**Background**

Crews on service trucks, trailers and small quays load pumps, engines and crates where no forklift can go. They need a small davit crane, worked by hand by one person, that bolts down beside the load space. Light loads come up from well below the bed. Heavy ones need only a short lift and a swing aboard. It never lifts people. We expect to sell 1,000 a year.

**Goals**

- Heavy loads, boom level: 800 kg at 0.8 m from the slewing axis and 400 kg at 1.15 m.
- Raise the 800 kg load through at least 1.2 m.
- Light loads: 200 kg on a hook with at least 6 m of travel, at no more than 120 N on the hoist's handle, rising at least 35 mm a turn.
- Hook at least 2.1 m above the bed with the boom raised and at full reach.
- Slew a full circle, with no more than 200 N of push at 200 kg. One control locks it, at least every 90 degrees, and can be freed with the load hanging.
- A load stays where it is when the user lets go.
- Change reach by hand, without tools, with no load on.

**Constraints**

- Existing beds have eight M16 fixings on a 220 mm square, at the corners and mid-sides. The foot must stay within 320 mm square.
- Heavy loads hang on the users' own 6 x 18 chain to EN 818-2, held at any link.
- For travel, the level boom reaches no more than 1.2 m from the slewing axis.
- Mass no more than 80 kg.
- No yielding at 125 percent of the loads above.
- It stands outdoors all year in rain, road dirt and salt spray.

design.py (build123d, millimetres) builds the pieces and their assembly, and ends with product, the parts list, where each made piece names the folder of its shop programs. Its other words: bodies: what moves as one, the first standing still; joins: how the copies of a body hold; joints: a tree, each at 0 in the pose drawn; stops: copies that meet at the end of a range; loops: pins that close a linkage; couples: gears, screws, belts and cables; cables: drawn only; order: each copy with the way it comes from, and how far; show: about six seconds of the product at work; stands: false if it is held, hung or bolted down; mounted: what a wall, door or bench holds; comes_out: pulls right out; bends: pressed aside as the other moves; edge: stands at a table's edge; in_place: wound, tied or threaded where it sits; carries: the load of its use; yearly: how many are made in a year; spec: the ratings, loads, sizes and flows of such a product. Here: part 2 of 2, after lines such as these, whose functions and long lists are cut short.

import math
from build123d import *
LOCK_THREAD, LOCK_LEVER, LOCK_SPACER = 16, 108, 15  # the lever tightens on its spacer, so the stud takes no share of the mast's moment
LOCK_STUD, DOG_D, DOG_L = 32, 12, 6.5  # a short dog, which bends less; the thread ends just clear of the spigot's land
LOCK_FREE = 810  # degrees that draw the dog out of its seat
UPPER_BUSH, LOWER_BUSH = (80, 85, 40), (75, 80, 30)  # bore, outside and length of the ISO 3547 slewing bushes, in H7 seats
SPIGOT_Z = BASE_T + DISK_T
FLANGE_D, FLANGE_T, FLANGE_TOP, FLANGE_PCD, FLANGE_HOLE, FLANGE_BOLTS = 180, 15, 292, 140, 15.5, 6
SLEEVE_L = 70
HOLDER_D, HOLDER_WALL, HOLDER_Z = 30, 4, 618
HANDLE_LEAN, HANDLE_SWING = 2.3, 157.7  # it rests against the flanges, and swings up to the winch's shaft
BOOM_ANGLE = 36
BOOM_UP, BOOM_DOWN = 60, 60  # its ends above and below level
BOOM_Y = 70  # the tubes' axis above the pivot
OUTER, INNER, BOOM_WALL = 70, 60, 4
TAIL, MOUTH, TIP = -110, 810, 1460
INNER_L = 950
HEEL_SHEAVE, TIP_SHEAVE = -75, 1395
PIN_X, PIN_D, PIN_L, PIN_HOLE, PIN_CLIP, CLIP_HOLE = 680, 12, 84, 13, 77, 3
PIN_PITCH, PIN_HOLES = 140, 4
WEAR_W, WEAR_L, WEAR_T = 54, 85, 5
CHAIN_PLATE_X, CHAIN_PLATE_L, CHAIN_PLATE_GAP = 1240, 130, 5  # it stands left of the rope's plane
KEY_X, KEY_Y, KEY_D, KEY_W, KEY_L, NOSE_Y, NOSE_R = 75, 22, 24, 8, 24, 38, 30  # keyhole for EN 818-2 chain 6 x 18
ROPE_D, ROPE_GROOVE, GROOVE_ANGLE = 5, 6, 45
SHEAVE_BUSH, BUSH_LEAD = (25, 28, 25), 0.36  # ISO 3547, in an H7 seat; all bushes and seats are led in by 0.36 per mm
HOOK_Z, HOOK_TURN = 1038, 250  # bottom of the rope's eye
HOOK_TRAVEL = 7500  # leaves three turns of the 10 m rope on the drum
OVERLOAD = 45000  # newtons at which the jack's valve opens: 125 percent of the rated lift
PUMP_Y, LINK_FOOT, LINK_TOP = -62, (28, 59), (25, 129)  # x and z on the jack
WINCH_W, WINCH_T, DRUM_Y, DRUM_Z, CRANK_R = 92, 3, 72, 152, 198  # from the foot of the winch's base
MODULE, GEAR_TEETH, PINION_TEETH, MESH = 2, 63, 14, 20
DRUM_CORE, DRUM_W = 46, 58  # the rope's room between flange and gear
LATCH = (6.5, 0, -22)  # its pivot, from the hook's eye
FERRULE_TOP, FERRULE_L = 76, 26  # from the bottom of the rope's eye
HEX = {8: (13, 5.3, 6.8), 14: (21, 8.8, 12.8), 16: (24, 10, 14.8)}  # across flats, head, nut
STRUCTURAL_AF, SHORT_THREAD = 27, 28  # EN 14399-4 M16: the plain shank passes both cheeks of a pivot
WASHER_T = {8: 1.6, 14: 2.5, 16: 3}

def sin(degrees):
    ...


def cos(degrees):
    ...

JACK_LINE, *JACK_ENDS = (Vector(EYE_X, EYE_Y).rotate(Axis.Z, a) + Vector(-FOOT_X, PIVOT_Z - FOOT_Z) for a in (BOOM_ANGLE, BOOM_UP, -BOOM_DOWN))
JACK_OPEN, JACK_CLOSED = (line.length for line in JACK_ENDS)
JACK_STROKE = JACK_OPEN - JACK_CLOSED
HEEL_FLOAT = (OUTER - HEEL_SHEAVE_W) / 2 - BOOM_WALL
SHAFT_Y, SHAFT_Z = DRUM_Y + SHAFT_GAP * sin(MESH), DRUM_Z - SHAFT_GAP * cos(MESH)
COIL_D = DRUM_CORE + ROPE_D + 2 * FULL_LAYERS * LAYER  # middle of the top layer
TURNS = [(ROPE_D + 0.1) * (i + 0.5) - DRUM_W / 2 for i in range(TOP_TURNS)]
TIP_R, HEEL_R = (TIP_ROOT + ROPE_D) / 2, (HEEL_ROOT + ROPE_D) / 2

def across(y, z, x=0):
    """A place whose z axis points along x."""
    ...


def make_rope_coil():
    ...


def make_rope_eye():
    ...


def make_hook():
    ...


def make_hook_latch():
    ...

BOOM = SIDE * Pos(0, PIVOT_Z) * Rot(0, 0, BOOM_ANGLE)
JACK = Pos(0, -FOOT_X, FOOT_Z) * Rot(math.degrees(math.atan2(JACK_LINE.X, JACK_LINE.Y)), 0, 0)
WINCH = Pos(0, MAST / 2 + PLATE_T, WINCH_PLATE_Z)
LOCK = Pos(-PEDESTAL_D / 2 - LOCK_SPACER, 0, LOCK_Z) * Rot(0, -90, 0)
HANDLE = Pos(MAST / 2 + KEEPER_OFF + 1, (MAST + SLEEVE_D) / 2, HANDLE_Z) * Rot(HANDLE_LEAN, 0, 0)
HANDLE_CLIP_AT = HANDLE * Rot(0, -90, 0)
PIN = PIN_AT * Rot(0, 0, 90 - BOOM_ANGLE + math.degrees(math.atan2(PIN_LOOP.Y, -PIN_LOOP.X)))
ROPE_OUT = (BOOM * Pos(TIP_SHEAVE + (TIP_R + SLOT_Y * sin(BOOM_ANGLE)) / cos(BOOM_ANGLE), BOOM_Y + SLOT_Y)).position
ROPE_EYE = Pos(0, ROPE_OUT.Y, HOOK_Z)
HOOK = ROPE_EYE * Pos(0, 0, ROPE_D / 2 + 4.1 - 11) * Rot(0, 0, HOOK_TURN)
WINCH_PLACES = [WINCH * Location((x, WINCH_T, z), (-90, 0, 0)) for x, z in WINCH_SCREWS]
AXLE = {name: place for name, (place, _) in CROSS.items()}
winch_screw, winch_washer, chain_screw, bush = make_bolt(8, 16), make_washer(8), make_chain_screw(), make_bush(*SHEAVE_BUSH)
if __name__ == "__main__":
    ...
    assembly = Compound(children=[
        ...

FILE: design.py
        *[p * Pos(0, 0, WASHER_T[8]) * winch_screw for p in WINCH_PLACES],  # Winch screw
        WINCH * across(DRUM_Y, DRUM_Z) * make_rope_coil(),  # Rope coil-1
        ROPE_EYE * make_rope_eye(),  # Rope eye-1
        HOOK * make_hook(),  # Hook-1
        HOOK * Pos(LATCH) * make_hook_latch(),  # Hook latch-1
    ])


def copies(name, count, first=1):
    return [f"{name}-{i}" for i in range(first, first + count)]


def at(place, x=0, y=0, z=0):
    return list((place * Pos(x, y, z)).position)

def way(place, x=0, y=0, z=0):
    return list(Vector(at(place, x, y, z)) - place.position)


def made(names, material, finish):
    return {name: {"folder": name.lower().replace(" ", "_"), "material": material, "finish": finish} for name in names}


def bought(name, what, finish="zinc steel", material="steel", **more):
    return {name: {"bought": what, "finish": finish, "material": material, **more}}


def bought_bush(name, sizes):
    return bought(name, "wrapped composite bush {} x {} x {}".format(*sizes), "bronze", "steel lined with bronze and PTFE")


def thread(d, pitch, start, end, male=True):
    return [{"male": male, "d": d, "pitch": pitch, "from": [0, 0, -start], "to": [0, 0, -end]}]


def put(names, direction, travel):
    return {"put": [names] if isinstance(names, str) else names, "from": list(direction), "travel": travel}


def bolted(name, bolt, *washers_and_nut):
    out = Vector(way(AXLE[name], z=1))
    return [put(bolt, -out, 125), *(put(copy, out, 35) for copy in washers_and_nut)]


def hinge(name, on, moves, place, axis=(1, 0, 0), **more):
    return {"name": name, "type": "hinge", "on": on, "moves": moves, "at": at(place), "axis": list(axis), **more}


def slide(name, on, moves, place, axis, travel, **more):
    return {"name": name, "type": "slide", "on": on, "moves": moves, "at": at(place), "axis": list(axis), "range": travel, **more}


X, Z, LEFT, BACK = (1, 0, 0), (0, 0, 1), (-1, 0, 0), (0, 1, 0)
ALONG, BELOW = way(BOOM, x=1), way(BOOM, y=-1)
DRUM = WINCH * Pos(0, DRUM_Y, DRUM_Z)
PLUNGER_PIN = JACK * Pos(0, PUMP_Y, LINK_TOP[1])
LIFT = (BOOM * Pos(TIP_SHEAVE, BOOM_Y - INNER / 2 - WEAR_T)).position.Z - HOOK_Z - FERRULE_TOP - 9
REACH_IN = CHAIN_PLATE_X + KEY_X - (PIN_HOLES - 1) * PIN_PITCH
RAM_IN, RAM_OUT = JACK_CLOSED - JACK_LINE.length, JACK_OPEN - JACK_LINE.length
JACK_NAME = f"long ram hydraulic jack 5 t, hand pump with check and release valves, overload valve set to {OVERLOAD // 1000} kN, {JACK_CLOSED:.0f} closed, stroke {JACK_STROKE:.0f}"
WINCH_NAME = f"hand winch 500 kg on the first layer, load brake, ratio {GEAR_TEETH / PINION_TEETH:.1f}, drum {DRUM_CORE} x {DRUM_W}, 10 m of {ROPE_D} mm rope"
LEVER_NAME = f"clamping lever, stud M{LOCK_THREAD} x {LOCK_STUD} with dog point {DOG_D} x {DOG_L}, 8.8, arm {LOCK_LEVER} mm, bright zinc"
HOOK_NAME = "forged eye hook 500 kg with sprung latch"
JACK_PIECES = ["Jack body-1", "Jack rod-1", "Jack plunger-1", "Jack link-1", "Jack socket-1"]
WINCH_PIECES = ["Winch frame-1", "Winch drum-1", "Winch crank-1", "Winch grip-1"]
WELDS = {  # MIG fillet welds
    "Base plate-1": ["Pedestal-1", *copies("Gusset", 4)], "Pedestal-1": copies("Gusset", 4), "Spigot-1": ["Spigot flange-1"],
    "Mast flange-1": ["Mast-1", *copies("Foot lug", 2)], "Mast-1": [*copies("Foot lug", 2), "Fork-1", "Winch plate-1", "Handle holder-1", "Handle sleeve-1"],
    "Outer boom-1": ["Boom strap-1", "Pivot stub-1", *copies("Boom lug", 2)], "Pivot stub-1": ["Pivot boss-1"], "Boom lug-1": ["Eye boss-1"], "Boom lug-2": ["Eye boss-2"],
    "Inner boom-1": ["Wear plate-1", "Chain plate-1"]}

product = {
    "name": "Galvanized pedestal davit crane with hydraulic boom and hand winch",
    "yearly": 1000,
    "pieces": {
        **made(["Base plate", "Pedestal", "Gusset", "Spigot", "Spigot flange", "Mast flange", "Mast", "Foot lug", "Winch plate", "Outer boom",
                "Boom strap", "Pivot stub", "Pivot boss", "Boom lug", "Eye boss", "Inner boom", "Wear plate", "Chain plate", "Slewing handle"],
               "structural steel S355", "galvanised steel"),
        **made(["Fork", "Handle holder", "Handle sleeve"], "mild steel S235", "galvanised steel"),
        **made(["Pump handle"], "structural steel S355", "zinc steel"),
        **made(["Tip sheave", "Heel sheave", "Length pin"], "steel C45", "zinc steel"),
        **made(["Tip axle", "Heel axle"], "stainless steel 304", "stainless steel"),
        **made(["Thrust disk"], "HDPE", "white plastic"),
        **{name: {"bought": size, "finish": "zinc steel"} for name, size in {
            "Flange bolt": "ISO4017 M14x65", "Flange washer": "ISO7089 M14",  # class 8.8
            "Washer": "ISO7089 M16", "Winch washer": "ISO7089 M8",
            "Winch screw": "ISO4017 M8x16", "Chain screw": "ISO7045 M4x10"}.items()},  # both with a locking patch on the thread
        **bought("Flange nut", "nylon-insert lock nut, full height, ISO 7040 M14, class 8", threads=thread(14, 2, 0, -HEX[14][2], male=False)),
        # The nuts are only snug on the three pivots, and tightened to 80 Nm on the sheaves' axles
        **bought("Lock nut", "nylon-insert lock nut, full height, ISO 7040 M16, class 10", threads=thread(16, 2, 0, -HEX[16][2], male=False)),
        **bought("Tip nut", "all-metal prevailing-torque nut DIN 980 M16, class 10", threads=thread(16, 2, 0, -16, male=False)),
        **bought("Anchor bolt", "hexagon bolt M16, 8.8", "galvanised steel"),
        **bought("Pivot bolt", "structural hexagon bolt EN 14399-4 M16 x 125, 10.9", threads=thread(16, 2, 125 - SHORT_THREAD, 125)),
        **bought("Cross bolt", "structural hexagon bolt EN 14399-4 M16 x 100, 10.9", threads=thread(16, 2, 100 - SHORT_THREAD, 100)),
        **bought("Tip bolt", "hexagon bolt DIN 931 M16 x 85, 10.9", threads=thread(16, 2, 47, 85)),
        **bought("Grease nipple", "straight cone grease nipple M6, yellow zinc", "brass", threads=thread(6, 1, 0, 5.5)),
        **bought("Lock stud", LEVER_NAME, threads=thread(LOCK_THREAD, 2, 0, LOCK_STUD - DOG_L)), **bought("Lock lever", LEVER_NAME, material="zinc die casting", grams=157),
        **bought("Lock spacer", f"round spacer M{LOCK_THREAD} x {LOCK_SPACER}, bore 16.5, outside 22, steel"),
        **bought_bush("Sheave bush", SHEAVE_BUSH), **bought_bush("Upper bush", UPPER_BUSH), **bought_bush("Lower bush", LOWER_BUSH),
        **bought("Pin clip", "R-clip 2.5 mm, for 9 to 13 mm pin, DIN11024, zinc-plated", material="spring steel", flexible=True),
        **bought("Handle clip", "R-clip 4 mm, for 20 to 25 mm pin, zinc-plated", material="spring steel", flexible=True),
        **bought("Pin chain", "link chain 2 x 14, 16 links, zinc-plated"),
        **bought("Handle chain", "link chain 2 x 14, 14 links, zinc-plated"),
        **bought("Chain spacer", "round spacer M4 x 4, bore 4.3, outside 8, steel"),
        **bought("Pump grip", "push-on soft grip for 20 mm tube, 100 long", "black rubber", "TPE"),
        **bought("Jack body", JACK_NAME, "silver paint", grams=6400), **bought("Jack rod", JACK_NAME, "chrome"), **bought("Jack plunger", JACK_NAME, "chrome"),
        **bought("Jack link", JACK_NAME, "silver paint"), **bought("Jack socket", JACK_NAME, "silver paint"),
        **bought("Winch frame", WINCH_NAME), **bought("Winch drum", WINCH_NAME), **bought("Winch crank", WINCH_NAME),
        **bought("Winch grip", WINCH_NAME, "black plastic", "PP"),
        **bought("Rope coil", "wire rope 5 mm, 7 x 19, galvanized: the turns on the drum", "galvanised steel", grams=700),
        **bought("Rope eye", "wire rope 5 mm, 7 x 19, galvanized: its eye and pressed ferrule", "galvanised steel"),
        **bought("Hook", HOOK_NAME, "brass"), **bought("Hook latch", HOOK_NAME)},
    "bodies": {  # each keeper chain hangs between its screw and its clip, and is listed with the screw
        "base": ["Base plate-1"],
        "lock": ["Lock stud-1", "Lock lever-1", "Lock spacer-1"],
        "mast": ["Spigot-1", "Spigot flange-1", "Mast flange-1", *copies("Flange bolt", 6), *copies("Flange washer", 12), *copies("Flange nut", 6), "Mast-1",
                 *copies("Foot lug", 2), "Fork-1", "Winch plate-1", "Handle holder-1", "Handle sleeve-1", "Handle chain-1", "Chain spacer-1", "Chain screw-1",
                 "Pivot bolt-1", "Washer-1", "Washer-9", "Lock nut-1", "Cross bolt-2", "Washer-3", "Washer-6", "Washer-7", "Washer-11", "Lock nut-3",
                 "Winch frame-1", *copies("Winch washer", 4), *copies("Winch screw", 4), "Pump handle-1", "Pump grip-1"],
        "handle": ["Slewing handle-1", "Handle clip-1"],
        "boom": ["Outer boom-1", "Boom strap-1", "Pivot stub-1", "Pivot boss-1", *copies("Boom lug", 2), *copies("Eye boss", 2),
                 "Cross bolt-1", "Washer-2", "Washer-10", "Lock nut-2", "Cross bolt-3", "Washer-4", "Lock nut-4", "Heel axle-1"],
        "inner boom": ["Inner boom-1", "Wear plate-1", "Chain plate-1", "Tip bolt-1", "Washer-5", "Tip nut-1", "Tip axle-1"],
        "heel sheave": ["Heel sheave-1", "Sheave bush-1"],
        "tip sheave": ["Tip sheave-1", "Sheave bush-2"],
        "pin": ["Length pin-1", "Chain screw-2", "Pin chain-1"],
        "clip": ["Pin clip-1"],
        "jack": ["Jack body-1"], "rod": ["Jack rod-1"], "plunger": ["Jack plunger-1"], "link": ["Jack link-1"], "socket": ["Jack socket-1"],
        "drum": ["Winch drum-1", "Rope coil-1"], "crank": ["Winch crank-1", "Winch grip-1"],
        "hook": ["Rope eye-1", "Hook-1"], "latch": ["Hook latch-1"]},

    "joins": [*([a, b, "weld"] for a, others in WELDS.items() for b in others),
              ["Upper bush-1", "Pedestal-1", "press"], ["Lower bush-1", "Pedestal-1", "press"],
              ["Sheave bush-1", "Heel sheave-1", "press"], ["Sheave bush-2", "Tip sheave-1", "press"], ["Pump grip-1", "Pump handle-1", "press"],
              ["Rope coil-1", "Winch drum-1", "linked"],  # the rope's end lies under the drum's own clamp
              ["Hook-1", "Rope eye-1", "linked"], ["Handle clip-1", "Slewing handle-1", "clamp"],
              ["Pump handle-1", "Mast flange-1", "rests"]],  # stowed; in use it sticks in the jack's socket or on its release screw

    "joints": [
        {"name": "lock", "type": "screw", "on": "base", "moves": "lock", "at": at(LOCK), "axis": LEFT, "pitch": 2, "range": [0, 3240], "comes_out": True},
        hinge("slew", "base", "mast", Pos(0, 0, SPIGOT_Z), Z, after={"lock": LOCK_FREE, "handle": 75}, holds_by=["Lock stud-1", "Spigot-1"]),
        hinge("handle", "mast", "handle", HANDLE, range=[0, HANDLE_SWING], holds_by="hand"),
        hinge("luff", "mast", "boom", BOOM, LEFT),
        hinge("jack", "mast", "jack", JACK),
        slide("ram", "jack", "rod", JACK, way(JACK, z=1), [RAM_IN, RAM_OUT], after={"hoist": 200 - LIFT}, holds_by=["Jack body-1", "Jack rod-1"]),
        hinge("link", "jack", "link", JACK * Pos(LINK_FOOT[0], PUMP_Y, LINK_FOOT[1]), way(JACK, y=1)),
        hinge("pump", "link", "socket", PLUNGER_PIN * Pos(LINK_TOP[0], 0, 0), way(JACK, y=1), range=[0, 35], holds_by="hand"),
        slide("plunger", "jack", "plunger", PLUNGER_PIN, way(JACK, z=1), [0, 16]),
        slide("pin", "boom", "pin", PIN, LEFT, [0, PIN_L], after={"clip": 55}, comes_out=True),
        slide("clip", "pin", "clip", PIN * Pos(0, 0, -PIN_CLIP), way(PIN, x=-1), [0, 55], comes_out=True),
        slide("telescope", "boom", "inner boom", BOOM * Pos(MOUTH, BOOM_Y), ALONG, [MOUTH - CHAIN_PLATE_X, MOUTH - TIP + INNER_L],
              after={"clip": 55, "pin": PIN_L}, comes_out=True, holds_by=["Length pin-1", "Inner boom-1"]),
        hinge("heel sheave", "boom", "heel sheave", AXLE["heel"], type="turn-slide", range={"slide": [-HEEL_FLOAT, HEEL_FLOAT]}),  # the rope turns both sheaves
        hinge("tip sheave", "inner boom", "tip sheave", AXLE["tip"]),
        hinge("crank", "mast", "crank", WINCH * Pos(0, SHAFT_Y, SHAFT_Z), holds_by=["Winch frame-1", "Winch crank-1"]),
        hinge("drum", "mast", "drum", DRUM),
        {"name": "hoist", "type": "cord", "on": "inner boom", "moves": "hook", "at": list(ROPE_OUT), "axis": [0, 0, -1], "range": [-LIFT, HOOK_TRAVEL - LIFT]},
        hinge("latch", "hook", "latch", HOOK * Pos(LATCH), way(HOOK, y=1), range=[0, 40], holds_by=["Hook-1", "Hook latch-1"])],
    "stops": [*({"joint": "ram", "at": end, "between": ["Jack rod-1", "Jack body-1"]} for end in (RAM_IN, RAM_OUT)),
              *({"joint": "heel sheave.slide", "at": end, "between": ["Heel sheave-1", "Outer boom-1"]} for end in (-HEEL_FLOAT, HEEL_FLOAT)),
              {"joint": "telescope", "at": MOUTH - CHAIN_PLATE_X, "between": ["Chain plate-1", "Outer boom-1"]},
              {"joint": "handle", "at": 0, "between": ["Slewing handle-1", "Spigot flange-1"]},
              {"joint": "handle", "at": HANDLE_SWING, "between": ["Slewing handle-1", "Winch crank-1"]},
              {"joint": "lock", "at": 0, "between": ["Lock spacer-1", "Pedestal-1"]}],
    "loops": [{"between": ["rod", "boom"], "at": at(AXLE["eye"]), "axis": X},
              {"between": ["socket", "plunger"], "at": at(PLUNGER_PIN), "axis": way(JACK, y=1)}],
    "couples": [{"follows": "drum", "drive": "crank", "ratio": -PINION_TEETH / GEAR_TEETH, "between": ["Winch drum-1", "Winch crank-1"]},
                {"follows": "hoist", "drive": "drum", "ratio": math.pi * COIL_D / 360, "drum": "Rope coil-1"}],  # taken at the fourth and outermost layer of rope
    "bends": [["Pin clip-1", "Length pin-1"]],
    # The rope hangs free from 32 degrees down to 60 up, and lower it lies on the wear plate's saddle; the hook also rises as the boom slides out
    "cables": [{"d": ROPE_D, "finish": "galvanised steel", "through": [
        ["mast", at(DRUM, TURNS[-1], COIL_D / 2), Z],
        ["boom", at(AXLE["heel"], -HEEL_R * cos(BOOM_ANGLE), HEEL_R * sin(BOOM_ANGLE)), Z],
        ["boom", at(AXLE["heel"], 0, HEEL_R), ALONG],
        ["inner boom", at(AXLE["tip"], 0, TIP_R), ALONG],
        ["inner boom", at(AXLE["tip"], TIP_R), BELOW],
        ["inner boom", list(ROPE_OUT), [0, 0, -1]],
        ["hook", at(ROPE_EYE, z=FERRULE_TOP), [0, 0, -1]]]}],
    "order": [  # each weldment is galvanized before anything is fitted to it
        put("Base plate-1", Z, 20), put("Pedestal-1", Z, 20), put(copies("Gusset", 4), Z, 260),
        put("Grease nipple-1", (0, -1, 0), 20), put("Thrust disk-1", Z, 260), put("Lower bush-1", Z, 260), put("Upper bush-1", Z, 50),
        {"group": "spigot", "steps": [put("Spigot-1", Z, 20), put("Spigot flange-1", Z, 30)]}, put("@spigot", Z, 260),
        {"group": "lock", "steps": [put(["Lock stud-1", "Lock lever-1"], LEFT, 20), put("Lock spacer-1", X, 35)]}, put("@lock", LEFT, 30),
        {"group": "mast", "steps": [put("Mast flange-1", Z, 20), put("Mast-1", Z, 20), put(copies("Foot lug", 2), (0, -1, 0), 70), put("Fork-1", Z, 20),
                                    put("Winch plate-1", BACK, 20), put("Handle holder-1", LEFT, 20), put("Handle sleeve-1", BACK, 20)]}, put("@mast", Z, 30),
        *(step for i in range(1, 7) for step in (put(f"Flange washer-{i}", Z, 110), put(f"Flange bolt-{i}", Z, 180),
                                                 put(f"Flange washer-{i + 6}", (0, 0, -1), 40), put(f"Flange nut-{i}", (0, 0, -1), 35))),
        put(WINCH_PIECES, BACK, 30), put(copies("Winch washer", 4), BACK, 140), put(copies("Winch screw", 4), BACK, 140),
        {"group": "lug 1", "steps": [put("Boom lug-1", Z, 20), put("Eye boss-1", X, 20)]},
        {"group": "lug 2", "steps": [put("Boom lug-2", Z, 20), put("Eye boss-2", LEFT, 20)]},
        {"group": "heel sheave", "steps": [put("Heel sheave-1", Z, 20), put("Sheave bush-1", LEFT, 50)]},
        {"group": "tip sheave", "steps": [put("Tip sheave-1", Z, 20), put("Sheave bush-2", LEFT, 50)]},
        {"group": "boom", "steps": [put("Outer boom-1", Z, 20), put("Boom strap-1", way(BOOM, y=1), 20), put("Pivot stub-1", BELOW, 20),
                                    put("Pivot boss-1", X, 85), put("@lug 1", BELOW, 30), put("@lug 2", BELOW, 30),
                                    put("@heel sheave", way(BOOM, x=-1), 80), put("Heel axle-1", LEFT, 70),
                                    *bolted("heel", "Cross bolt-3", "Washer-4", "Lock nut-4")]},
        put("@boom", Z, 120), *bolted("pivot", "Pivot bolt-1", "Washer-1", "Washer-9", "Lock nut-1"),
        put(JACK_PIECES, (0, -1, 0), 120),
        put(["Washer-6", "Washer-7"], (0, -cos(30), -sin(30)), 60),
        *bolted("foot", "Cross bolt-2", "Washer-3", "Washer-11", "Lock nut-3"), *bolted("eye", "Cross bolt-1", "Washer-2", "Washer-10", "Lock nut-2"),
        {"group": "inner boom", "steps": [put("Inner boom-1", Z, 20), put("Wear plate-1", BELOW, 20), put("Chain plate-1", BELOW, 20),
                                          put("@tip sheave", ALONG, 100), put("Tip axle-1", LEFT, 60), *bolted("tip", "Tip bolt-1", "Washer-5", "Tip nut-1")]},
        put("@inner boom", ALONG, 320), put("Length pin-1", LEFT, 90), put("Pin clip-1", way(PIN, x=-1), 30),
        {"put": ["Pin chain-1"], "in_place": "opened"}, put("Chain screw-2", LEFT, 15),
        put("Slewing handle-1", LEFT, 90), put("Handle clip-1", way(HANDLE_CLIP_AT, x=-1), 50),
        put("Chain spacer-1", X, 10), {"put": ["Handle chain-1"], "in_place": "opened"}, put("Chain screw-1", X, 15),
        # The rope comes with its eye pressed round the hook; its bare end is reeved from the tip back to the drum
        {"put": ["Rope coil-1"], "in_place": "wound"}, put(["Hook-1", "Hook latch-1"], (0, -1, 0), 50), {"put": ["Rope eye-1"], "in_place": "threaded"},
        {"group": "pump handle", "steps": [put("Pump handle-1", Z, 20), put("Pump grip-1", Z, 100)]},
        {"put": ["@pump handle"], "path": [[0, 0, HOLDER_Z + SLEEVE_L - FLANGE_TOP + 0.2], [0, -150, 0]]}, put("Washer-8", Z, 20), put("Anchor bolt-1", Z, 50)],
    "show": [{"move": {"ram": -180}, "seconds": 1.4}, {"move": {"crank": 3600}, "seconds": 1.8, "steady": True},
             {"move": {"pump": 35, "slew": 0}, "seconds": 0.3}, {"move": {"pump": 0, "ram": -85, "slew": 0}, "seconds": 0.4},
             {"move": {"pump": 35, "slew": 0}, "seconds": 0.3}, {"move": {"pump": 0, "ram": 10, "slew": 0}, "seconds": 0.4},
             {"move": {"lock": LOCK_FREE}, "seconds": 0.6}, {"move": {"slew": -90}, "seconds": 1.3}],
    # Ratings with the boom out, one at a time
    "carries": [{"on": ["Chain plate-1"], "newtons": 4450}, {"on": ["Hook-1"], "newtons": 2225}],
    "stands": False, "mounted": ["Base plate-1", "Anchor bolt-1"], "edge": [0, -1, 200],
    "spec": {"grams": 74100, "mates": [["Base plate-1", "holes 220"]],
             "work": [{"drive": "crank", "by": "arm", "out": "hoist", "newtons": 2225},
                      # The load's moment with the boom out and level; it falls to half at both ends of the swing
                      {"drive": "ram", "by": "fluid", "out": "luff", "travel": BOOM_UP + BOOM_DOWN, "newtons": 4450 * (CHAIN_PLATE_X + KEY_X), "rated": OVERLOAD}],
             # With the boom in, the chain plate takes 8900 N at this reach, and the jack 36 kN at most
             "loads": [{"on": "Inner boom-1", "newtons": 8900, "way": [0, 0, -1], "at": at(BOOM, REACH_IN, BOOM_Y - INNER / 2)},
                       {"joint": "luff", "newton_metres": 8.9 * REACH_IN}]}}
